We supply art schools and home painters, and want to add a floor-standing wooden studio easel to the range.
The canvas stands upright on it for both seated and standing work; tilting isn't needed.

1. Volume: 300 easels a year.
2. It takes stretched canvases 18 to 40 mm deep and up to 1,000 mm high. A canvas 600 mm wide is supported along its whole bottom edge. The canvas may weigh 10 kg.
3. With a canvas 300 mm high, its bottom edge can be set at any height from 450 to 1,050 mm above the floor. The canvas is held at top and bottom at every setting.
4. One person makes every adjustment by hand, with finger strength and no tools.
5. If the bottom support is let go with 10 kg on it, from any working height, it is caught without damage.
6. A firm brush, 15 N anywhere on the canvas up to 1.5 m above the floor, neither tips the easel nor rocks a canvas 600 mm wide.
7. The frame survives a forward or backward pull of 100 N at mid-width, 1.5 m up, with its feet held, as happens when easels are shifted.
8. Empty, it stays upright on a 10 degree slope in any direction and at any setting.
9. In use it is at most 800 mm wide, 650 mm deep and 1,950 mm high at any setting. It weighs no more than 13 kg.
10. Studios run from 30 % relative humidity in winter to 70 % in summer. The adjustments must move freely all year.

---

## What the canvas and the painter ask of it

- **Holding the tray.** The canvas weighs 10 kg and I expect a tray of about 1.8 kg: 11.8 × 9.81 = 116 N. I allow 50 N for the grip from above, so the lock must hold 166 N.
- **Pull on the frame.** With two posts on feet 58 mm high, each foot joint takes 100 N × 1.442 m / 2 = 72 N m.
- **Brush.** 15 N at 1.5 m tips with 22.5 N m.
- **Humidity.** From 30 to 70 % the wood goes from about 6 to 13 % moisture, 7 points.

## Three backs for the canvas, two long feet

| Choice | Option | At the brief's limit | Result |
|---|---|---|---|
| Backing | Single mast | Friction of 15 N each at ledge and jaw: (15 × 151 + 15 × 37) / 271 mm = 10 N at the canvas edge | Rocks below 15 N |
| | Mast between two uprights | 30 N × 203 mm / 97 mm = 63 N | Chosen |
| Feet | Struts from skid to upright | More pieces for a joint that is already strong enough | Dropped |
| | Tenons alone | 7.8 MPa in bending | Chosen |
| Tray height | Pegs or rack | Moves in steps | Fails "any height" |
| | Friction lock | Stepless | Chosen |
| Top holder | Bolt in plain holes | 50 mm steps against a 10 mm lip | Misses the canvas at most tray heights |
| | Bolt in holes, plus a slot | Settles between holes | Chosen |

The friction figures use 0.3 and the 50 N grip. The fronts of mast and uprights lie in one plane, so all three back the canvas. The uprights end at 1,505 mm, level with the jaw's highest setting of 1,503 mm.

The skids are 550 mm long. The easel weighs 113 N, so it tips at 113 × 0.275 / 1.5 = 21 N.

Each upright ends in a tenon 48 mm fore and aft, 24 mm thick and 48 mm long. Bending is 72,000 / (24 × 48² / 6) = 7.8 MPa. The glue on its two cheeks sees 36,000 / (0.208 × 48³) = 1.6 MPa. Two rails, 1,040 mm apart, tie the uprights, and two flat stretchers tie the skids.

## A mast that is also the slide

The mast is a T in section: a flange 58 × 12 mm in front and a stem 36 mm wide behind, 28 mm deep in all. Tray and clamp each have a plate in front and two rebated guides that hook behind the flange. They can only move up and down. The guides are 26 mm deep, so they pass the rails with at least 2 mm.

The guides have 0.5 mm of play on each side of the stem. Over 7 points the stem and the hooks beside it, which reach 20 mm in from their screws, swell (36 + 2 × 20) × 0.003 × 7 = 1.6 mm in all. So the pieces are made at mid-range moisture, about 9.5 %; from there they swell half of that, 0.8 of the 1.0 mm.

## Locking the tray without marking the mast

An M8 wing screw runs in an insert nut in the tray block. At 2 N m it thrusts with 2 / (0.2 × 0.008) = 1,250 N. On the bare screw tip that is 1,250 / 50 = 25 MPa, which would dent ash. So the screw pushes a steel pad faced with 30 mm square leather: 1,250 / 900 = 1.4 MPa.

The thrust draws the hooks against the back of the flange, so both sides grip. With friction of 0.4 on leather and 0.2 on wood, the lock holds 0.6 × 1,250 = 750 N. The wings stand in front of the ledge, where fingers reach them.

The painter must hold the tray while the screw is slack. If it drops, a notch in the tray block lands on a rubber buffer, with the ledge at 398 mm. That isn't enough from the upper heights, so before release the tray must get a catch that engages by itself at every height. The model doesn't have it: what it grips on the mast, what sets it off and how the painter frees it by hand still have to be worked out, and then tested with 10 kg.

## Clamping between the holes

The clamp hangs on a bolt through one of 14 holes in the mast, mostly 50 mm apart. A slot in its plate gives 152 mm of travel. If the wing nut works loose, the bolt limits how far the clamp can fall.

The upper rail gets in the way of two holes, so they are left out. One hole 7 mm above the rail wouldn't replace them, as the washer's 9 mm radius doesn't fit there. The holes on either side are 150 mm apart. A 140 mm slot would give 126 mm of travel, and over 150 − 126 = 24 mm the clamp couldn't be tightened. So the slot is 166 mm long: 126 + 26 = 152 mm of travel, against 150.

Ledge and jaw both have a 45 mm channel for canvases up to 40 mm deep.

## Pieces for 300 easels a year

This volume suits a CNC router working on planed stock, with simple drill jigs and no dedicated tooling.

| Pieces | Material | Process | What it asks of the shape |
|---|---|---|---|
| Skids, uprights, rails, stretchers | Ash | Routed; mortise corners squared by chisel | Rectangular stock, grain lengthwise; one skid for both sides |
| Mast | Ash | Routed and drilled from the back | Open rebates |
| Tray plate | 12 mm plywood | Routed from sheet | Rounded inside corners |
| Tray block, ledge, lip, clamp plate, jaw | Ash | Routed from sawn blanks | Rebates that run out; relieved tongue |
| Guides | Ash | Routed; pilots in a jig | One open rebate |
| Stop block | Ash | Sawn, jig-drilled | Plain block |
| Pad, slot washer | 4.76 mm mild steel | Laser-cut, blackened | One sheet for both |
| Pad facing | 3 mm leather | Laser-cut | Plain square |

Bought parts are the M8 × 50 wing screw, insert nut, M8 × 60 coach bolt, wing nut, washer, a 30 × 34 mm rubber buffer and countersunk wood screws.

## Building it from the floor up

1. Glue the stretchers between the skids.
2. Glue the rails between the uprights, set this frame into the skids and drive the foot screws from below.
3. Screw the mast to the upper rail. Fit the stop block and buffer at its foot; the lower rail's longer screws run through the mast into the block.
4. Build the tray: insert nut into block, plate over it, pad into its pocket, then guides, ledge, lip and wing screw.
5. Feed the tray over the mast's open top and lock it.
6. Build the clamp, feed it on, and fit slot washer, bolt, washer and wing nut.

## Check against the brief

| Need | Verdict |
|---|---|
| 1. 300 a year | About 300 / 50 = 6 a week, which suits the chosen processes; machine hours and cost per easel are still to be worked out |
| 2. Canvas | Size met: 45 mm channels, 1,105 mm opening, 700 mm ledge. Holding 10 kg to be tested: 750 N calculated against 166 N |
| 3. Height, held top and bottom | Met: ledge from 398 to 1,203 mm with a 300 mm canvas; the clamp's 152 mm of travel spans the widest gap between its holes, 150 mm |
| 4. By hand | To be tested with users: the wing screw and wing nut need no tools, but they take 2 N m, and the tray must be held while it is slack |
| 5. Dropped tray | Missed from the upper heights. From 708 mm it brings 116 × 0.31 = 36 J, an estimated 5 to 6 kN on the stop, to be tested. From 1,050 mm it brings 76 J, and the stop isn't sized for that |
| 6. Brush | Tipping met for a push straight at the canvas, 21 N. Sideways the margin is thin, 113 × 0.205 / 1.5 = 15.4 N, and is to be tested; if the easel proves lighter than calculated, the skids must stand farther apart. Rocking to be tested: 63 N calculated |
| 7. 100 N pull | Met by calculation: 7.8 MPa in the tenon, where ash bears about 100; 1.6 MPa in its glue, where the crossed grain shears from about 2.4. A pull on one post alone could double both, too much for the glue by itself; what the tenon's fit and screw add must be worked out |
| 8. Slope | Met: with the tray at the top the centre of mass is about 750 mm up, and atan(205 / 750) = 15° |
| 9. Size and mass | Met: 700 wide, 550 deep, 1,755 mm high with the clamp at its highest; 15.9 dm³ of wood × 0.7 + 0.35 kg of hardware = 11.5 kg |
| 10. Humidity | To be tested with the stain on: 0.8 of 1.0 mm calculated with the pieces made at 9.5 % moisture; made at the dry end, the slides would bind |

Other weak spots, to be settled before release:

- The tray block is solid ash glued to plywood. Across its 93 mm it would swell up to 93 × 0.003 × 7 = 2 mm if free, so the glue line needs a humidity test. If it opens, the block must be made of plywood too.
- The insert nut relies on a thread in wood. Its hold under repeated 1,250 N thrusts has yet to be worked out and tested.
- The small tenons have no lead-in and need care when the frame is closed. They must get a chamfer like the foot tenons'.

design.py (build123d, millimetres) builds the pieces and their assembly, and ends with product, the parts list, where each made piece names the folder of its shop programs.

FILE: design.py
"""H-frame studio easel in ash. Its back is toward -y; the canvas stands on the +y side."""

from math import sqrt

from build123d import *


EASE_R = 2  # back edges of mast, guides and tray plate; the others are sanded, and drawn sharp

# Joinery; a tenon is (width, thickness, length)
RAIL_TENON = (44, 8, 24)
STRETCHER_TENON = (38, 8, 24)
GLUE_GAP, END_GAP = 0.2, 1  # across a tenon; under its end or a screw's tip
CHAMFER, SMALL_CHAMFER = 5, 3
CHAMFER_STOP, RUN_OUT_R = 18, 30  # a stopped chamfer sweeps out short of each joint

# Countersunk wood screws, (diameter, length)
MAST_SCREW = (5, 40)  # upper rail
STOP_SCREW = (5, 70)  # lower rail, through the mast into the stop block
LEDGE_SCREW = (3, 30)  # one more holds the buffer
FOOT_SCREW = (6, 60)
TRAY_SCREW = (4, 60)
CLAMP_SCREW = (3.5, 35)
PILOT_D = {3: 2, 3.5: 2.5, 4: 2.8, 5: 3.5, 6: 4.5}
SUNK = 0.8  # heads lie under the face, clear of the mast and the floor

# Frame
INSIDE_W, FRAME_H = 318, 1505
SKID_L, SKID_H = 550, 58
NOSE_L, NOSE_H, NOSE_R = 25, 30, 35  # the skid's eased ends
STRETCHER_W, STRETCHER_T, STRETCHER_Y, STRETCHER_Z = 50, 24, 128, 32
UPRIGHT_W, UPRIGHT_T = 49, 48  # the skid has the same width
FOOT_TENON, LEAD_IN = (UPRIGHT_T, 24, 48), 2  # it takes all the frame's bending
HORN_R, HORN_H, HORN_PLAIN = 55, 30, 65  # the upright's rounded top; its length without chamfers
RAIL_H, RAIL_Z = 60, (235, 1275)
RAIL_T = 20
MAST_SCREWS = [(-7, 13), (7, -13)]  # (x, z) from a rail's middle
UPRIGHT_X = (INSIDE_W + UPRIGHT_W) / 2
UPRIGHT_L = FRAME_H - SKID_H
RAIL_Y = (RAIL_T - UPRIGHT_T) / 2  # flush at the back
RAIL_SEATS = [z - SKID_H for z in RAIL_Z]

# Stopped chamfers, (from, to) along an edge
CROSS_RUNS = [(CHAMFER_STOP - INSIDE_W / 2, INSIDE_W / 2 - CHAMFER_STOP)]
SKID_RUN = (UPRIGHT_T / 2 + CHAMFER_STOP, SKID_L / 2 - NOSE_L - CHAMFER)
SKID_RUNS = [(-SKID_RUN[1], -SKID_RUN[0]), SKID_RUN]
RAIL_PLAIN = RAIL_H / 2 + CHAMFER_STOP
OUTER_RUNS = [(CHAMFER_STOP, UPRIGHT_L - HORN_PLAIN)]
INNER_RUNS = [
    (CHAMFER_STOP, RAIL_SEATS[0] - RAIL_PLAIN),
    (RAIL_SEATS[0] + RAIL_PLAIN, RAIL_SEATS[1] - RAIL_PLAIN),
    (RAIL_SEATS[1] + RAIL_PLAIN, UPRIGHT_L - HORN_PLAIN),
]

# Mast: a T section, its stem on the rails and its flange in front; heights from its foot
MAST_W, STEM_W, MAST_L, MAST_CROWN = 58, 36, 1445, 10
MAST_T = UPRIGHT_T - RAIL_T  # flush with the uprights, so that all three back canvas and tray
FLANGE_T = 12
MAST_Y, MAST_Z = RAIL_Y + RAIL_T / 2, RAIL_Z[0] - RAIL_H / 2
STOP_SCREWS, MAST_PILOTS = ([(x, rail + z - MAST_Z) for x, z in MAST_SCREWS] for rail in RAIL_Z)
PEG_D, PEG_PITCH, PEG_TOP, PEG_PLACES = 8.5, 50, 1350, 16
PEG_ROW = [PEG_TOP - i * PEG_PITCH for i in range(PEG_PLACES)]
PEG_HOLES = [z for z in PEG_ROW if abs(MAST_Z + z - RAIL_Z[1]) > RAIL_H / 2]  # the upper rail would cover two

# The tray's lower stop: a block on the mast's foot, with a rubber buffer on top
STOP_W, STOP_T, STOP_H = 40, 34, RAIL_H
BUFFER_D, BUFFER_H, BUFFER_R, BUFFER_WEB = 30, 34, 3, 12

# Guides
GUIDE_W, TRAY_GUIDE_L, CLAMP_GUIDE_L, BEVEL_L = 28, 235, 205, 14
GUIDE_T, BEVEL_T = 26, 11
SIDE_PLAY = 0.5  # at each side of the stem; the guides are placed by their screw holes
SWELL_ROOM = 1  # more at each edge of the flange, which swells most
FLANGE_PLAY = 1  # across the flange; each lock takes it up
TRAY_GUIDE_SCREWS = (-35, -85, -205)  # from the guide's top
CLAMP_GUIDE_SCREWS = (-70, 0, 70)  # from the guide's middle
HOOK_W = (MAST_W - STEM_W) / 2
GUIDE_X = STEM_W / 2 + SIDE_PLAY
GUIDE_REBATE = HOOK_W + SWELL_ROOM
GUIDE_PILOT_X = (GUIDE_REBATE + GUIDE_W) / 2

# Tray: its origin is the middle of the plate's top back edge
TRAY_Z = 708
TRAY_DROP = 310  # travel down to the buffer
TRAY_W, PLATE_H, PLATE_END_H, PLATE_FLAT, PLATE_R = 700, 160, 50, 100, 3
PLATE_T = 12
CANVAS_GAP, LIP_T = 45, 10  # ledge and jaw alike
LEDGE_T, LIP_H, LIP_NOSE_L, LIP_R = 15, 21, 32, 35
LIP_REBATE = 6
LEDGE_W = CANVAS_GAP + LIP_T - PLATE_T
LEDGE_SCREW_X = (125, 235, 325)  # to each side
LEDGE_SCREWS = sorted((side * x, -LEDGE_T / 2) for side in (-1, 1) for x in LEDGE_SCREW_X)
BLOCK_T, LOCK_Z = 40, -60
NOTCH_W, NOTCH_R = 46, 10  # passes the stop block, and leaves the buffer room to bulge
BLOCK_W = 2 * (GUIDE_X + GUIDE_W)
NOTCH_TOP = MAST_Z + STOP_H + BUFFER_H + TRAY_DROP - TRAY_Z
TRAY_SCREWS = [(side * (GUIDE_X + GUIDE_PILOT_X), z) for side in (-1, 1) for z in TRAY_GUIDE_SCREWS]
PLATE_HOLES = [(x, z) for x, z in TRAY_SCREWS if z > -PLATE_H]
SHEET_T = 4.76  # 3/16 inch steel, for pad and slot washer
PAD_W, PAD_H, PAD_R, PAD_POCKET = 72, 30, 10, 8  # in a pocket of the plate, its ends in front of the guides
FACING_T, FACING_R = 3, 2  # a square of leather on the pad: it grips, gives a little and spares the mast

# Top clamp: its origin is the middle of the jaw's top back edge
CLAMP_W, CLAMP_H, CLAMP_R, BOLT_Z = 95, 232, 32, 70
CLAMP_T, TONGUE_W, TONGUE_SCREW_X, RELIEF_D = 15, 50, 12, 5
SLOT_W, SLOT_FROM, SLOT_TO = 9, 25, 191  # sets the jaw between peg holes, even across the gap at the upper rail
NECK_ROOM = 7  # from the bolt's axis to the slot's end, for its square neck
SLOT_WASHER_W, SLOT_WASHER_L, SLOT_WASHER_R = 24, 36, 7  # keys the bolt's square neck
TRACK_DEPTH = 5  # a recess along the slot guides the slot washer and keeps it from turning
SLOT_Z, SLOT_TRAVEL = (SLOT_FROM + SLOT_TO) / 2, SLOT_TO - SLOT_FROM - 2 * NECK_ROOM
JAW_W, JAW_T, JAW_H, JAW_R = 120, 20, 30, 8
CLAMP_Z = MAST_Z + PEG_TOP - BOLT_Z
CLAMP_SCREWS = [(side * (GUIDE_X + GUIDE_PILOT_X), CLAMP_GUIDE_L / 2 + z) for side in (-1, 1) for z in CLAMP_GUIDE_SCREWS]
JAW_SCREWS = [(side * TONGUE_SCREW_X, -JAW_T / 2) for side in (-1, 1)]

# M8 hardware
M8, M8_PITCH = 8, 1.25
BOLT_L, BOLT_THREAD, BOLT_HEAD_D, BOLT_HEAD_H, BOLT_RIM, BOLT_NECK = 60, 22, 20, 4.5, 1, 5
WASHER_BORE, WASHER_D, WASHER_T = 8.4, 18, 1.5
WING_SPAN, WING_H, WING_T, WING_R, WING_ANGLE = 40, 20, 3, 6, 63
HUB_D, HUB_TOP_D, HUB_H = 16, 13, 10
WING_SCREW_L = 50  # the wings stand in front of the ledge
T_NUT_D, T_NUT_PITCH, T_NUT_L, T_NUT_HOLE_D = 14, 3, 20, 11  # it cuts its own thread in the ash
T_FLANGE_D, T_FLANGE_T, T_SEAT_D, T_SOCKET_L = 16, 1.5, 19, 4  # its flange is shut in under the plate


def back(y, points):
    """Places (x, z) on a face that looks toward the back."""
    return [Location((x, y, z), (90, 0, 0)) for x, z in points]


def front(y, points):
    """Places (x, z) on a face that looks toward the front."""
    return [Location((x, y, z), (-90, 0, 0)) for x, z in points]


def clearance_d(screw):
    return screw[0] + 0.5


def pilot(screw, through):
    """Diameter and depth of the pilot hole for a screw that first passes through so much wood."""
    return PILOT_D[screw[0]], screw[1] + SUNK + END_GAP - through


def run_out(size):
    return sqrt(RUN_OUT_R**2 - (RUN_OUT_R - size) ** 2)


def screw_holes(places, screw):
    with Locations(*places):
        CounterSinkHole(clearance_d(screw) / 2, screw[0] + SUNK, counter_sink_angle=90)


def pilot_holes(places, screw, through):
    d, depth = pilot(screw, through)
    with Locations(*places):
        Hole(d / 2, depth)


def mortise(tenon):
    """Cuts the room for a tenon, under the XY plane."""
    width, thickness, length = tenon
    Box(width + GLUE_GAP, thickness + GLUE_GAP, length + END_GAP, align=(Align.CENTER, Align.CENTER, Align.MAX), mode=Mode.SUBTRACT)


def stopped_chamfers(width, size, left, right):
    """The waste along both edges of a face that lies along X on the XY plane."""
    with BuildPart() as waste:
        with BuildSketch():
            for side, runs in ((1, left), (-1, right)):
                for start, end in runs:
                    with Locations(((start + end) / 2, side * (width / 2 - size + RUN_OUT_R))):
                        SlotCenterToCenter(end - start - 2 * run_out(size), 2 * RUN_OUT_R)
        extrude(amount=2 * size, both=True)
        chamfer(waste.edges().group_by(Axis.Z)[0], 2 * size)
    return waste.part


def make_skid():
    with BuildPart() as skid:
        with BuildSketch(Plane.YZ):
            with BuildLine():
                sole = Polyline((0, 0), (SKID_L / 2, 0), (SKID_L / 2, NOSE_H))
                nose = RadiusArc(sole @ 1, (SKID_L / 2 - NOSE_L, SKID_H), -NOSE_R)
                Line(nose @ 1, (0, SKID_H))
                mirror(about=Plane.YZ)
            make_face()
        extrude(amount=UPRIGHT_W / 2, both=True)
        chamfer(skid.edges().filter_by(Axis.Y).group_by(Axis.Z)[0], SMALL_CHAMFER)
        with Locations(Location((0, 0, SKID_H), 90)):
            mortise(FOOT_TENON)
            add(stopped_chamfers(UPRIGHT_W, CHAMFER, SKID_RUNS, SKID_RUNS), mode=Mode.SUBTRACT)
        with Locations(Plane.YZ.offset(UPRIGHT_W / 2)), Locations((-STRETCHER_Y, STRETCHER_Z), (STRETCHER_Y, STRETCHER_Z)):
            mortise(STRETCHER_TENON)
        screw_holes([Rot(X=180)], FOOT_SCREW)
    return skid.part


def cross_member(width, thickness, tenon, size):
    """A flat bar along X, with a tenon at each end and four stopped chamfers."""
    with BuildPart() as bar:
        Box(INSIDE_W, width, thickness)
        Box(INSIDE_W + 2 * tenon[2], tenon[0], tenon[1])
        with Locations(Pos(Z=thickness / 2), Rot(X=180) * Pos(Z=thickness / 2)):
            add(stopped_chamfers(width, size, CROSS_RUNS, CROSS_RUNS), mode=Mode.SUBTRACT)
    return bar.part


def make_stretcher():
    return cross_member(STRETCHER_W, STRETCHER_T, STRETCHER_TENON, SMALL_CHAMFER)


def make_rail():
    with BuildPart() as rail:
        add(cross_member(RAIL_H, RAIL_T, RAIL_TENON, CHAMFER), rotation=(90, 0, 0))
        screw_holes(back(-RAIL_T / 2, MAST_SCREWS), MAST_SCREW)
    return rail.part


def make_right_upright():
    half = UPRIGHT_W / 2
    tenon_w, tenon_t, tenon_l = FOOT_TENON
    with BuildPart() as upright:
        with BuildSketch(Plane.XZ):
            with BuildLine():
                sides = Polyline((-half, UPRIGHT_L), (-half, 0), (half, 0), (half, UPRIGHT_L - HORN_H))
                RadiusArc(sides @ 0, sides @ 1, HORN_R)
            make_face()
        extrude(amount=UPRIGHT_T / 2, both=True)
        with BuildSketch():
            Rectangle(tenon_t, tenon_w)
        extrude(amount=-tenon_l)
        chamfer(upright.edges().filter_by(Axis.Y).group_by(Axis.Z)[0], LEAD_IN)
        with Locations(Plane.ZX.offset(UPRIGHT_T / 2)):
            waste = add(stopped_chamfers(UPRIGHT_W, CHAMFER, OUTER_RUNS, INNER_RUNS), mode=Mode.SUBTRACT)
        mirror(waste, about=Plane.XZ, mode=Mode.SUBTRACT)
        with Locations(Plane.ZY.offset(half)), Locations(*[(z, RAIL_Y) for z in RAIL_SEATS]):
            mortise(RAIL_TENON)
        pilot_holes([Pos(Z=-tenon_l) * Rot(X=180)], FOOT_SCREW, SKID_H - tenon_l)
    return upright.part


def make_left_upright():
    with BuildPart() as upright:
        mirror(make_right_upright(), about=Plane.YZ)
    return upright.part


def make_mast():
    half, shoulder = MAST_W / 2, MAST_L - MAST_CROWN
    with BuildPart() as mast:
        with BuildSketch(Plane.XZ):
            with BuildLine():
                sides = Polyline((-half, shoulder), (-half, 0), (half, 0), (half, shoulder))
                SagittaArc(sides @ 0, sides @ 1, MAST_CROWN)
            make_face()
        extrude(amount=-MAST_T)
        with BuildSketch() as tee:
            Rectangle(STEM_W, MAST_T, align=(Align.CENTER, Align.MIN))
            with Locations((0, MAST_T)):
                Rectangle(MAST_W, FLANGE_T, align=(Align.CENTER, Align.MAX))
            stem, flange, _ = tee.vertices().group_by(Axis.Y)
            fillet(stem + flange.sort_by_distance((0, 0, 0))[-2:], EASE_R)
        extrude(amount=MAST_L, mode=Mode.INTERSECT)
        with Locations(*back(0, [(0, z) for z in PEG_HOLES])):
            Hole(PEG_D / 2)
        with Locations(*back(0, STOP_SCREWS)):
            Hole(clearance_d(STOP_SCREW) / 2)
        pilot_holes(back(0, MAST_PILOTS), MAST_SCREW, RAIL_T)
    return mast.part


def make_stop_block():
    with BuildPart() as block:
        Box(STOP_W, STOP_T, STOP_H, align=(Align.CENTER, Align.MIN, Align.MIN))
        pilot_holes(back(0, STOP_SCREWS), STOP_SCREW, RAIL_T + MAST_T)
        pilot_holes([Pos(0, STOP_T / 2, STOP_H)], LEDGE_SCREW, BUFFER_WEB)
    return block.part


def guide(length, align, bevelled_ends, heights, screw, through):
    """A right-hand guide along Z: its front on y = 0, its hook at x = 0."""
    with BuildPart() as strip:
        Box(GUIDE_W, GUIDE_T, length, align=(Align.MIN, Align.MAX, align))
        Box(GUIDE_REBATE, FLANGE_T + FLANGE_PLAY, length, align=(Align.MIN, Align.MAX, align), mode=Mode.SUBTRACT)
        rear = strip.faces().sort_by(Axis.Y)[0]
        ends = rear.edges().filter_by(Axis.X).sort_by(Axis.Z, reverse=True)
        chamfer(ends[:bevelled_ends], BEVEL_L, BEVEL_T, reference=rear)
        fillet(strip.faces().sort_by(Axis.Y)[0].edges().sort_by(Axis.X)[-1], EASE_R)
        pilot_holes(front(0, [(GUIDE_PILOT_X, z) for z in heights]), screw, through)
    return strip.part


def make_right_tray_guide():
    return guide(TRAY_GUIDE_L, Align.MAX, 1, TRAY_GUIDE_SCREWS, TRAY_SCREW, BLOCK_T)


def make_left_tray_guide():
    with BuildPart() as strip:
        mirror(make_right_tray_guide(), about=Plane.YZ)
    return strip.part


def make_clamp_guide():
    return guide(CLAMP_GUIDE_L, Align.CENTER, 2, CLAMP_GUIDE_SCREWS, CLAMP_SCREW, CLAMP_T)


def make_tray_plate():
    with BuildPart() as plate:
        with BuildSketch(Plane.XZ) as outline:
            with BuildLine():
                Polyline((0, 0), (TRAY_W / 2, 0), (TRAY_W / 2, -PLATE_END_H), (PLATE_FLAT / 2, -PLATE_H), (0, -PLATE_H))
                mirror(about=Plane.YZ)
            make_face()
            fillet(outline.vertices(), PLATE_R)
            with Locations((0, NOTCH_TOP)):
                RectangleRounded(NOTCH_W, PLATE_H, NOTCH_R, align=(Align.CENTER, Align.MAX), mode=Mode.SUBTRACT)
            fillet(outline.vertices().sort_by_distance((0, -PLATE_H, 0))[:2], PLATE_R)
        extrude(amount=-PLATE_T)
        fillet(plate.faces().sort_by(Axis.Y)[0].edges(), EASE_R)
        with BuildSketch(Plane.XZ), Locations((0, LOCK_Z)):
            RectangleRounded(PAD_W + 2 * SIDE_PLAY, PAD_H + 2 * SIDE_PLAY, PAD_R)
        extrude(amount=-PAD_POCKET, mode=Mode.SUBTRACT)
        with Locations(*back(0, [(0, LOCK_Z)])):
            Hole(T_NUT_HOLE_D / 2)
        with Locations(*back(0, PLATE_HOLES)):
            Hole(clearance_d(TRAY_SCREW) / 2)
        screw_holes(back(0, LEDGE_SCREWS), LEDGE_SCREW)
    return plate.part


def make_tray_block():
    hanging = (Align.CENTER, Align.MIN, Align.MAX)
    with BuildPart() as block:
        with Locations((0, 0, -LEDGE_T)):
            Box(BLOCK_W, BLOCK_T, TRAY_GUIDE_L - LEDGE_T, align=hanging)
        Box(BLOCK_W, PLATE_T, PLATE_H, align=hanging, mode=Mode.SUBTRACT)  # rebate, cut to the measured plywood
        with BuildSketch(Plane.XZ), Locations((0, NOTCH_TOP)):  # the notch's end grain lands on the buffer
            RectangleRounded(NOTCH_W, TRAY_GUIDE_L, NOTCH_R, align=(Align.CENTER, Align.MAX))
        extrude(amount=-BLOCK_T, mode=Mode.SUBTRACT)
        with Locations(*back(PLATE_T, [(0, LOCK_Z)])):
            CounterBoreHole(T_NUT_HOLE_D / 2, T_SEAT_D / 2, T_FLANGE_T)
        screw_holes(front(BLOCK_T, TRAY_SCREWS), TRAY_SCREW)
    return block.part


def make_ledge():
    with BuildPart() as ledge:
        Box(TRAY_W, LEDGE_W, LEDGE_T, align=(Align.CENTER, Align.MIN, Align.MAX))
        with Locations((0, LEDGE_W, 0)):
            Box(TRAY_W, LIP_T, LIP_REBATE, align=(Align.CENTER, Align.MAX, Align.MAX), mode=Mode.SUBTRACT)
        pilot_holes(back(0, LEDGE_SCREWS), LEDGE_SCREW, PLATE_T)
    return ledge.part


def make_lip():
    with BuildPart() as lip:
        with BuildSketch(Plane.XZ):
            with BuildLine():
                foot = Line((0, 0), (TRAY_W / 2, 0))
                nose = RadiusArc(foot @ 1, (TRAY_W / 2 - LIP_NOSE_L, LIP_H), -LIP_R)
                Line(nose @ 1, (0, LIP_H))
                mirror(about=Plane.YZ)
            make_face()
        extrude(amount=-LIP_T)
    return lip.part


def make_pad():
    with BuildPart() as pad:
        with BuildSketch():
            RectangleRounded(PAD_W, PAD_H, PAD_R)
        extrude(amount=SHEET_T)
    return pad.part


def make_pad_facing():
    with BuildPart() as facing:
        with BuildSketch():
            RectangleRounded(PAD_H, PAD_H, FACING_R)
        extrude(amount=FACING_T)
    return facing.part


def make_clamp_plate():
    with BuildPart() as plate:
        with BuildSketch(Plane.XZ) as outline:
            Rectangle(CLAMP_W, CLAMP_H, align=(Align.CENTER, Align.MIN))
            fillet(outline.vertices().group_by(Axis.Y)[-1], CLAMP_R)
            Rectangle(TONGUE_W, JAW_T, align=(Align.CENTER, Align.MAX))
            with GridLocations(TONGUE_W, 0, 2, 1):
                Circle(RELIEF_D / 2, mode=Mode.SUBTRACT)
            with Locations((0, SLOT_Z)):
                SlotOverall(SLOT_TO - SLOT_FROM, SLOT_W, rotation=90, mode=Mode.SUBTRACT)
        extrude(amount=-CLAMP_T)
        with BuildSketch(Plane.XZ.offset(-CLAMP_T)), Locations((0, SLOT_Z)):
            RectangleRounded(SLOT_WASHER_W + 2 * SIDE_PLAY, SLOT_WASHER_L + SLOT_TRAVEL, SLOT_WASHER_R)
        extrude(amount=TRACK_DEPTH, mode=Mode.SUBTRACT)
        screw_holes(front(CLAMP_T, CLAMP_SCREWS) + back(0, JAW_SCREWS), CLAMP_SCREW)
    return plate.part


def make_jaw():
    hanging = (Align.CENTER, Align.MIN, Align.MAX)
    with BuildPart() as jaw:
        Box(JAW_W, CANVAS_GAP + LIP_T, JAW_H, align=hanging)
        fillet(jaw.edges().filter_by(Axis.Y).group_by(Axis.Z)[0], JAW_R)
        with Locations((0, 0, -JAW_T)):
            Box(JAW_W, CANVAS_GAP, JAW_H - JAW_T, align=hanging, mode=Mode.SUBTRACT)  # rebate for the canvas
        Box(TONGUE_W + GLUE_GAP, CLAMP_T, JAW_T, align=hanging, mode=Mode.SUBTRACT)  # housing for the tongue
        pilot_holes(back(CLAMP_T, JAW_SCREWS), CLAMP_SCREW, CLAMP_T)
    return jaw.part


def make_slot_washer():
    with BuildPart() as washer:
        with BuildSketch():
            RectangleRounded(SLOT_WASHER_W, SLOT_WASHER_L, SLOT_WASHER_R)
            Rectangle(SLOT_W, SLOT_W, mode=Mode.SUBTRACT)
        extrude(amount=SHEET_T)
    return washer.part


def make_wood_screw(d, length):
    with BuildPart() as screw:
        with BuildSketch(Plane.XZ):
            Polygon((0, 0), (0, -length), (d / 2, d - length), (d / 2, -d / 2), (d, 0), align=None)
        revolve(axis=Axis.Z)
        Box(2 * d, d / 4, d / 2, mode=Mode.SUBTRACT)  # driver slot
    return screw.part


def make_buffer():
    with BuildPart() as buffer:
        Cylinder(BUFFER_D / 2, BUFFER_H, align=(Align.CENTER, Align.CENTER, Align.MIN))
        fillet(buffer.edges().sort_by(Axis.Z)[-1], BUFFER_R)
        screw_holes([Pos(Z=BUFFER_WEB)], LEDGE_SCREW)
    return buffer.part


def make_coach_bolt():
    with BuildPart() as bolt:
        with BuildSketch(Plane.XZ):
            with BuildLine():
                rim = Polyline((0, BOLT_HEAD_H), (0, 0), (BOLT_HEAD_D / 2, 0), (BOLT_HEAD_D / 2, BOLT_RIM))
                TangentArc(rim @ 0, rim @ 1, tangent=(1, 0))
            make_face()
        revolve(axis=Axis.Z)
        Box(M8, M8, BOLT_NECK, align=(Align.CENTER, Align.CENTER, Align.MAX))
        Cylinder(M8 / 2, BOLT_L, align=(Align.CENTER, Align.CENTER, Align.MAX))
    return bolt.part

def make_washer():
    with BuildPart() as washer:
        with BuildSketch():
            Circle(WASHER_D / 2)
            Circle(WASHER_BORE / 2, mode=Mode.SUBTRACT)
        extrude(amount=WASHER_T)
    return washer.part


def winged_hub():
    with BuildPart() as hub:
        with BuildSketch(Plane.XZ):
            Rectangle(HUB_TOP_D / 2, HUB_H / 2, align=Align.MIN)
            with Locations((WING_SPAN / 2 - WING_R, WING_H - WING_R)):
                Circle(WING_R)
            make_hull()
            mirror(about=Plane.YZ)
        extrude(amount=WING_T / 2, both=True)
        Cone(HUB_D / 2, HUB_TOP_D / 2, HUB_H, align=(Align.CENTER, Align.CENTER, Align.MIN))
    return hub.part


def make_wing_nut():
    with BuildPart() as nut:
        add(winged_hub())
        Hole(M8 / 2)
    return nut.part


def make_wing_screw():
    with BuildPart() as screw:
        add(winged_hub())
        Cylinder(M8 / 2, WING_SCREW_L, align=(Align.CENTER, Align.CENTER, Align.MAX))
    return screw.part


def make_t_nut():
    with BuildPart() as nut:
        Cylinder(T_FLANGE_D / 2, T_FLANGE_T, align=(Align.CENTER, Align.CENTER, Align.MAX))
        Cylinder(T_NUT_D / 2, T_NUT_L, align=(Align.CENTER, Align.CENTER, Align.MAX))
        Hole(M8 / 2)
        with BuildSketch():
            RegularPolygon(M8 / 2 + 0.1, 6, major_radius=False)  # socket for an 8 mm key
        extrude(amount=-T_SOCKET_L, mode=Mode.SUBTRACT)
    return nut.part


def screws(places, size):
    screw = make_wood_screw(*size)
    return [place * Pos(Z=-SUNK) * screw for place in places]


def copies(name, count):
    return [f"{name}-{i + 1}" for i in range(count)]


if __name__ == "__main__":
    skid, stretcher, rail, clamp_guide = make_skid(), make_stretcher(), make_rail(), make_clamp_guide()
    face_y = MAST_Y + MAST_T
    mast = Pos(0, MAST_Y, MAST_Z)
    buffer = Pos(0, face_y + STOP_T / 2, MAST_Z + STOP_H)
    tray = Pos(0, face_y + FLANGE_PLAY, TRAY_Z)  # locked: the hooks bear behind the flange
    clamp = Pos(0, face_y, CLAMP_Z)  # locked: the plate bears on the flange
    lock = Location((0, face_y, TRAY_Z + LOCK_Z), (-90, 0, 0))
    peg = Location((0, MAST_Y, MAST_Z + PEG_TOP), (90, 0, 0))
    slot = clamp * Location((0, CLAMP_T - TRACK_DEPTH, BOLT_Z), (-90, 0, 0))
    assembly = Compound(children=[
        Pos(X=-UPRIGHT_X) * skid,  # Skid-1
        Pos(X=UPRIGHT_X) * Rot(Z=180) * skid,  # Skid-2
        *[Pos(0, side * STRETCHER_Y, STRETCHER_Z) * stretcher for side in (-1, 1)],  # Stretcher
        Pos(-UPRIGHT_X, 0, SKID_H) * make_left_upright(),  # Left upright-1
        Pos(UPRIGHT_X, 0, SKID_H) * make_right_upright(),  # Right upright-1
        *[Pos(0, RAIL_Y, z) * rail for z in RAIL_Z],  # Rail
        *screws([Pos(X=side * UPRIGHT_X) * Rot(X=180) for side in (-1, 1)], FOOT_SCREW),  # Foot screw
        mast * make_mast(),  # Mast-1
        *screws(mast * back(-RAIL_T, MAST_PILOTS), MAST_SCREW),  # Mast screw
        mast * Pos(Y=MAST_T) * make_stop_block(),  # Stop block-1
        *screws(mast * back(-RAIL_T, STOP_SCREWS), STOP_SCREW),  # Stop screw
        buffer * make_buffer(),  # Buffer-1
        *screws([buffer * Pos(Z=BUFFER_WEB)], LEDGE_SCREW),  # Buffer screw
        tray * make_tray_plate(),  # Tray plate-1
        tray * make_tray_block(),  # Tray block-1
        tray * Pos(X=-GUIDE_X) * make_left_tray_guide(),  # Left tray guide-1
        tray * Pos(X=GUIDE_X) * make_right_tray_guide(),  # Right tray guide-1
        *screws(tray * front(BLOCK_T, TRAY_SCREWS), TRAY_SCREW),  # Tray screw
        tray * Pos(Y=PLATE_T) * make_ledge(),  # Ledge-1
        *screws(tray * back(0, LEDGE_SCREWS), LEDGE_SCREW),  # Ledge screw
        tray * Pos(0, CANVAS_GAP, -LIP_REBATE) * make_lip(),  # Lip-1
        tray * Pos(0, PLATE_T, LOCK_Z) * Rot(X=90) * make_t_nut(),  # Tee nut-1
        lock * make_pad_facing(),  # Pad facing-1
        lock * Pos(Z=FACING_T) * make_pad(),  # Pad-1
        lock * Pos(Z=FACING_T + SHEET_T + WING_SCREW_L) * make_wing_screw(),  # Wing screw-1
        clamp * make_clamp_plate(),  # Clamp plate-1
        clamp * Pos(-GUIDE_X, 0, CLAMP_GUIDE_L / 2) * Rot(Y=180) * clamp_guide,  # Clamp guide-1
        clamp * Pos(GUIDE_X, 0, CLAMP_GUIDE_L / 2) * clamp_guide,  # Clamp guide-2
        *screws(clamp * front(CLAMP_T, CLAMP_SCREWS), CLAMP_SCREW),  # Guide screw
        clamp * make_jaw(),  # Jaw-1
        *screws(clamp * back(0, JAW_SCREWS), CLAMP_SCREW),  # Jaw screw
        slot * make_slot_washer(),  # Slot washer-1
        slot * Pos(Z=SHEET_T) * make_coach_bolt(),  # Coach bolt-1
        peg * make_washer(),  # Washer-1
        peg * Pos(Z=WASHER_T) * Rot(Z=WING_ANGLE) * make_wing_nut(),  # Wing nut-1
    ])

    RIGHT, FRONT, BACK, UP, DOWN = [1, 0, 0], [0, 1, 0], [0, -1, 0], [0, 0, 1], [0, 0, -1]
    tray_rise = CLAMP_Z - JAW_H - (TRAY_Z - LIP_REBATE + LIP_H)  # until the lip meets the jaw
    clamp_off = MAST_Z + MAST_L - CLAMP_Z + JAW_H
    bolt_drawn = BOLT_L - CLAMP_T + TRACK_DEPTH  # its tip is out of the mast, and still in the slot
    slot_ends = [SLOT_FROM + NECK_ROOM - BOLT_Z, SLOT_TO - NECK_ROOM - BOLT_Z]
    nut_off = 360 * (bolt_drawn + RAIL_T + 6) / M8_PITCH
    one_turn, lock_out = 360, 360 * (BLOCK_T - FACING_T - SHEET_T + 2) // M8_PITCH
    tray_screws, ledge_screws = copies("Tray screw", len(TRAY_SCREWS)), copies("Ledge screw", len(LEDGE_SCREWS))
    guide_screws, jaw_screws = copies("Guide screw", len(CLAMP_SCREWS)), copies("Jaw screw", len(JAW_SCREWS))
    light = {"material": "ash", "finish": "#87501e stained ash"}
    stained = {"material": "ash", "finish": "#7a4418 stained ash"}
    dark = {"material": "ash", "finish": "#5c3214 stained ash"}
    black = {"finish": "blackened steel"}

    product = {
        "name": "H-frame studio easel",
        "yearly": 300,
        "pieces": {
            "Skid": {"folder": "skid", **dark},
            "Stretcher": {"folder": "stretcher", **dark},
            "Left upright": {"folder": "left_upright", **stained},
            "Right upright": {"folder": "right_upright", **stained},
            "Rail": {"folder": "rail", **stained},
            "Mast": {"folder": "mast", **stained},
            "Stop block": {"folder": "stop_block", **stained},
            "Tray plate": {"folder": "tray_plate", "material": "plywood", "finish": "#481e19 stained plywood"},
            "Tray block": {"folder": "tray_block", **stained},
            "Left tray guide": {"folder": "left_tray_guide", **stained},
            "Right tray guide": {"folder": "right_tray_guide", **stained},
            "Ledge": {"folder": "ledge", **light},
            "Lip": {"folder": "lip", **light},
            "Pad": {"folder": "pad", "material": "mild steel S235", **black},
            "Pad facing": {"folder": "pad_facing", "material": "leather", "finish": "brown leather"},
            "Clamp plate": {"folder": "clamp_plate", **light},
            "Clamp guide": {"folder": "clamp_guide", **light},
            "Jaw": {"folder": "jaw", **light},
            "Slot washer": {"folder": "slot_washer", "material": "mild steel S235", **black},
            "Foot screw": {"bought": "WOOD %gx%g" % FOOT_SCREW, **black},
            "Mast screw": {"bought": "WOOD %gx%g" % MAST_SCREW, **black},
            "Tray screw": {"bought": "WOOD %gx%g" % TRAY_SCREW, **black},
            "Ledge screw": {"bought": "WOOD %gx%g" % LEDGE_SCREW, **black},
            "Guide screw": {"bought": "WOOD %gx%g" % CLAMP_SCREW, **black},
            "Jaw screw": {"bought": "WOOD %gx%g" % CLAMP_SCREW, **black},
            "Stop screw": {"bought": "WOOD %gx%g" % STOP_SCREW, **black},
            "Buffer screw": {"bought": "WOOD %gx%g" % LEDGE_SCREW, **black},
            "Buffer": {"bought": f"screw-on rubber buffer {BUFFER_D} x {BUFFER_H}, 70 Shore A", "material": "rubber NR", "finish": "black rubber"},
            "Washer": {"bought": f"plain washer {WASHER_BORE} x {WASHER_D} x {WASHER_T}", "material": "steel", **black},
            "Wing nut": {"bought": "DIN315 M8", **black},
            "Coach bolt": {
                "bought": f"coach bolt DIN 603 M8x{BOLT_L}", "material": "steel", **black,
                "threads": [{"male": True, "d": M8, "pitch": M8_PITCH, "from": [0, 0, BOLT_THREAD - BOLT_L], "to": [0, 0, -BOLT_L]}],
            },
            "Wing screw": {
                "bought": f"wing screw DIN 316 M8x{WING_SCREW_L}", "material": "steel", **black,
                "threads": [{"male": True, "d": M8, "pitch": M8_PITCH, "from": [0, 0, 0], "to": [0, 0, -WING_SCREW_L]}],
            },
            "Tee nut": {
                "bought": f"flanged screw-in insert nut M8x{T_NUT_L}", "material": "steel", "finish": "zinc steel",
                "threads": [
                    {"male": False, "d": M8, "pitch": M8_PITCH, "from": [0, 0, -T_SOCKET_L], "to": [0, 0, -T_NUT_L]},
                    {"male": True, "d": T_NUT_D, "pitch": -T_NUT_PITCH, "from": [0, 0, -T_FLANGE_T], "to": [0, 0, -T_NUT_L]},
                ],
            },
        },
        "bodies": {
            "frame": ["Mast-1"],
            "tray": [
                "Tray plate-1", "Tray block-1", "Left tray guide-1", "Right tray guide-1", "Ledge-1", "Lip-1",
                *tray_screws, *ledge_screws, "Tee nut-1",
                "Pad-1", "Pad facing-1",  # they float in their pocket when the wing screw is slack
            ],
            "wing screw": ["Wing screw-1"],
            "clamp": ["Clamp plate-1", "Jaw-1", *copies("Clamp guide", 2), *guide_screws, *jaw_screws],
            "slot washer": ["Slot washer-1"],  # it rides on the bolt, and comes away with it
            "bolt": ["Coach bolt-1"],
            "wing nut": ["Wing nut-1", "Washer-1"],  # the washer is loose, and is taken off after the nut
        },
        "joins": [
            *[[a, b, "glue"] for a in copies("Stretcher", 2) for b in copies("Skid", 2)],
            *[[a, b, "glue"] for a in copies("Rail", 2) for b in ("Left upright-1", "Right upright-1")],
            ["Left upright-1", "Skid-1", "glue"],
            ["Right upright-1", "Skid-2", "glue"],
            ["Stop block-1", "Mast-1", "glue"],
            ["Pad facing-1", "Pad-1", "glue"],
            *[[a, "Tray plate-1", "glue"] for a in ("Tray block-1", "Left tray guide-1", "Right tray guide-1", "Ledge-1")],
            *[[a, "Tray block-1", "glue"] for a in ("Left tray guide-1", "Right tray guide-1")],
            ["Lip-1", "Ledge-1", "glue"],
            *[[a, "Clamp plate-1", "glue"] for a in ("Clamp guide-1", "Clamp guide-2", "Jaw-1")],
        ],
        "joints": [
            # With the clamp taken off, the tray also lifts off the mast's top
            {"name": "tray", "type": "slide", "on": "frame", "moves": "tray", "at": lock.position, "axis": UP,
             "range": [-TRAY_DROP, tray_rise], "after": {"tray lock": one_turn}, "holds_by": ["Pad facing-1", "Mast-1"]},
            {"name": "tray lock", "type": "screw", "on": "tray", "moves": "wing screw", "at": lock.position, "axis": FRONT,
             "pitch": M8_PITCH, "range": [0, lock_out], "comes_out": True},
            # The clamp slides down to the tray, but is bolted only where its slot covers a peg hole
            {"name": "clamp", "type": "slide", "on": "frame", "moves": "clamp", "at": peg.position, "axis": UP,
             "range": [-tray_rise - TRAY_DROP, clamp_off], "comes_out": True, "holds_by": ["Clamp plate-1", "Mast-1"],
             "after": {"wing nut": nut_off, "bolt": bolt_drawn, "tray lock": one_turn, "tray": -TRAY_DROP}},
            {"name": "slot", "type": "slide", "on": "clamp", "moves": "slot washer", "at": slot.position, "axis": UP,
             "range": slot_ends, "after": {"wing nut": nut_off, "bolt": bolt_drawn}, "holds_by": ["Slot washer-1", "Clamp plate-1"]},
            {"name": "bolt", "type": "slide", "on": "slot washer", "moves": "bolt", "at": peg.position, "axis": FRONT,
             "range": [0, BOLT_L], "comes_out": True, "after": {"wing nut": nut_off}},
            {"name": "wing nut", "type": "screw", "on": "bolt", "moves": "wing nut", "at": peg.position, "axis": BACK,
             "pitch": M8_PITCH, "range": [0, nut_off], "comes_out": True},
        ],
        "stops": [
            {"joint": "tray", "at": -TRAY_DROP, "between": ["Tray block-1", "Buffer-1"]},
            {"joint": "tray", "at": tray_rise, "between": ["Lip-1", "Jaw-1"]},
            {"joint": "clamp", "at": -tray_rise - TRAY_DROP, "between": ["Jaw-1", "Lip-1"]},
            {"joint": "tray lock", "at": 0, "between": ["Wing screw-1", "Pad-1"]},
            *[{"joint": "slot", "at": end, "between": ["Slot washer-1", "Clamp plate-1"]} for end in slot_ends],
            {"joint": "bolt", "at": 0, "between": ["Coach bolt-1", "Slot washer-1"]},
            {"joint": "wing nut", "at": 0, "between": ["Washer-1", "Mast-1"]},
        ],
        "order": [
            {"put": ["Skid-1"]},
            {"put": copies("Stretcher", 2), "from": RIGHT, "travel": 30},
            {"put": ["Skid-2"], "from": RIGHT, "travel": 30},
            {"group": "H frame", "steps": [
                {"put": ["Left upright-1"]},
                {"put": copies("Rail", 2), "from": RIGHT, "travel": 30},
                {"put": ["Right upright-1"], "from": RIGHT, "travel": 30},
            ]},
            {"put": ["@H frame"], "from": UP, "travel": 50},
            {"put": copies("Foot screw", 2), "from": DOWN, "travel": 80},  # with the frame laid on its side
            {"put": ["Mast-1"], "from": FRONT, "travel": 30},
            {"put": copies("Mast screw", len(MAST_PILOTS)), "from": BACK, "travel": 50},
            {"group": "stop", "steps": [
                {"put": ["Stop block-1"]},
                {"put": ["Buffer-1"], "from": UP, "travel": 30},
                {"put": ["Buffer screw-1"], "from": UP, "travel": 60},
            ]},
            {"put": ["@stop"], "from": FRONT, "travel": 30},
            {"put": copies("Stop screw", len(STOP_SCREWS)), "from": BACK, "travel": 80},
            {"group": "tray", "steps": [
                {"put": ["Tray block-1"]},
                {"put": ["Tee nut-1"], "from": BACK, "travel": 30},
                {"put": ["Tray plate-1"], "from": BACK, "travel": 30},
                {"put": ["Pad-1"], "from": BACK, "travel": 30},
                {"put": ["Pad facing-1"], "from": BACK, "travel": 30},
                {"put": ["Left tray guide-1", "Right tray guide-1"], "from": BACK, "travel": 30},
                {"put": tray_screws, "from": FRONT, "travel": 70},
                {"put": ["Ledge-1"], "from": FRONT, "travel": 30},
                {"put": ledge_screws, "from": BACK, "travel": 30},
                {"put": ["Lip-1"], "from": UP, "travel": 30},
                {"put": ["Wing screw-1"], "from": FRONT, "travel": 60},
            ]},
            {"put": ["@tray"], "from": UP, "travel": 1200},  # with the wing screw slack and the pad pushed home
            {"group": "clamp", "steps": [
                {"put": ["Clamp plate-1"]},
                {"put": ["Jaw-1"], "from": FRONT, "travel": 30},
                {"put": jaw_screws, "from": BACK, "travel": 40},
                {"put": copies("Clamp guide", 2), "from": BACK, "travel": 30},
                {"put": guide_screws, "from": FRONT, "travel": 40},
            ]},
            {"put": ["@clamp"], "from": UP, "travel": 210},
            {"put": ["Slot washer-1"], "from": FRONT, "travel": 30},
            {"put": ["Coach bolt-1"], "from": FRONT, "travel": 70},
            {"put": ["Washer-1"], "from": BACK, "travel": 30},
            {"put": ["Wing nut-1"], "from": BACK, "travel": 30},
        ],
        "show": [
            {"move": {"tray lock": one_turn}, "seconds": 0.4},
            {"move": {"tray": -TRAY_DROP}, "seconds": 0.8},
            {"move": {"tray": 200}, "seconds": 1},
            {"move": {"tray lock": 0}, "seconds": 0.4},
            {"move": {"wing nut": nut_off}, "seconds": 0.6},
            {"move": {"bolt": bolt_drawn}, "seconds": 0.3},
            {"move": {"clamp": -7 * PEG_PITCH}, "seconds": 1},
            {"move": {"bolt": 0}, "seconds": 0.3},
            {"move": {"wing nut": one_turn}, "seconds": 0.5},
            {"move": {"clamp": -7 * PEG_PITCH - 70, "slot": 70}, "seconds": 0.6},  # the bolt stays in its hole
            {"move": {"wing nut": 0}, "seconds": 0.3},
        ],
        "carries": [{"on": ["Ledge-1"], "newtons": 100}],
        "spec": {
            "size": [700, 550, 1715],
            "grams": 11500,
            "loads": [
                {"joint": "tray lock", "newton_metres": 2},
                {"joint": "wing nut", "newton_metres": 2},
                {"joint": "tray", "newtons": 350},  # the laden tray set down hard
                {"on": "Jaw-1", "newtons": 50, "way": UP},  # the grip on the canvas
            ],
        },
    }
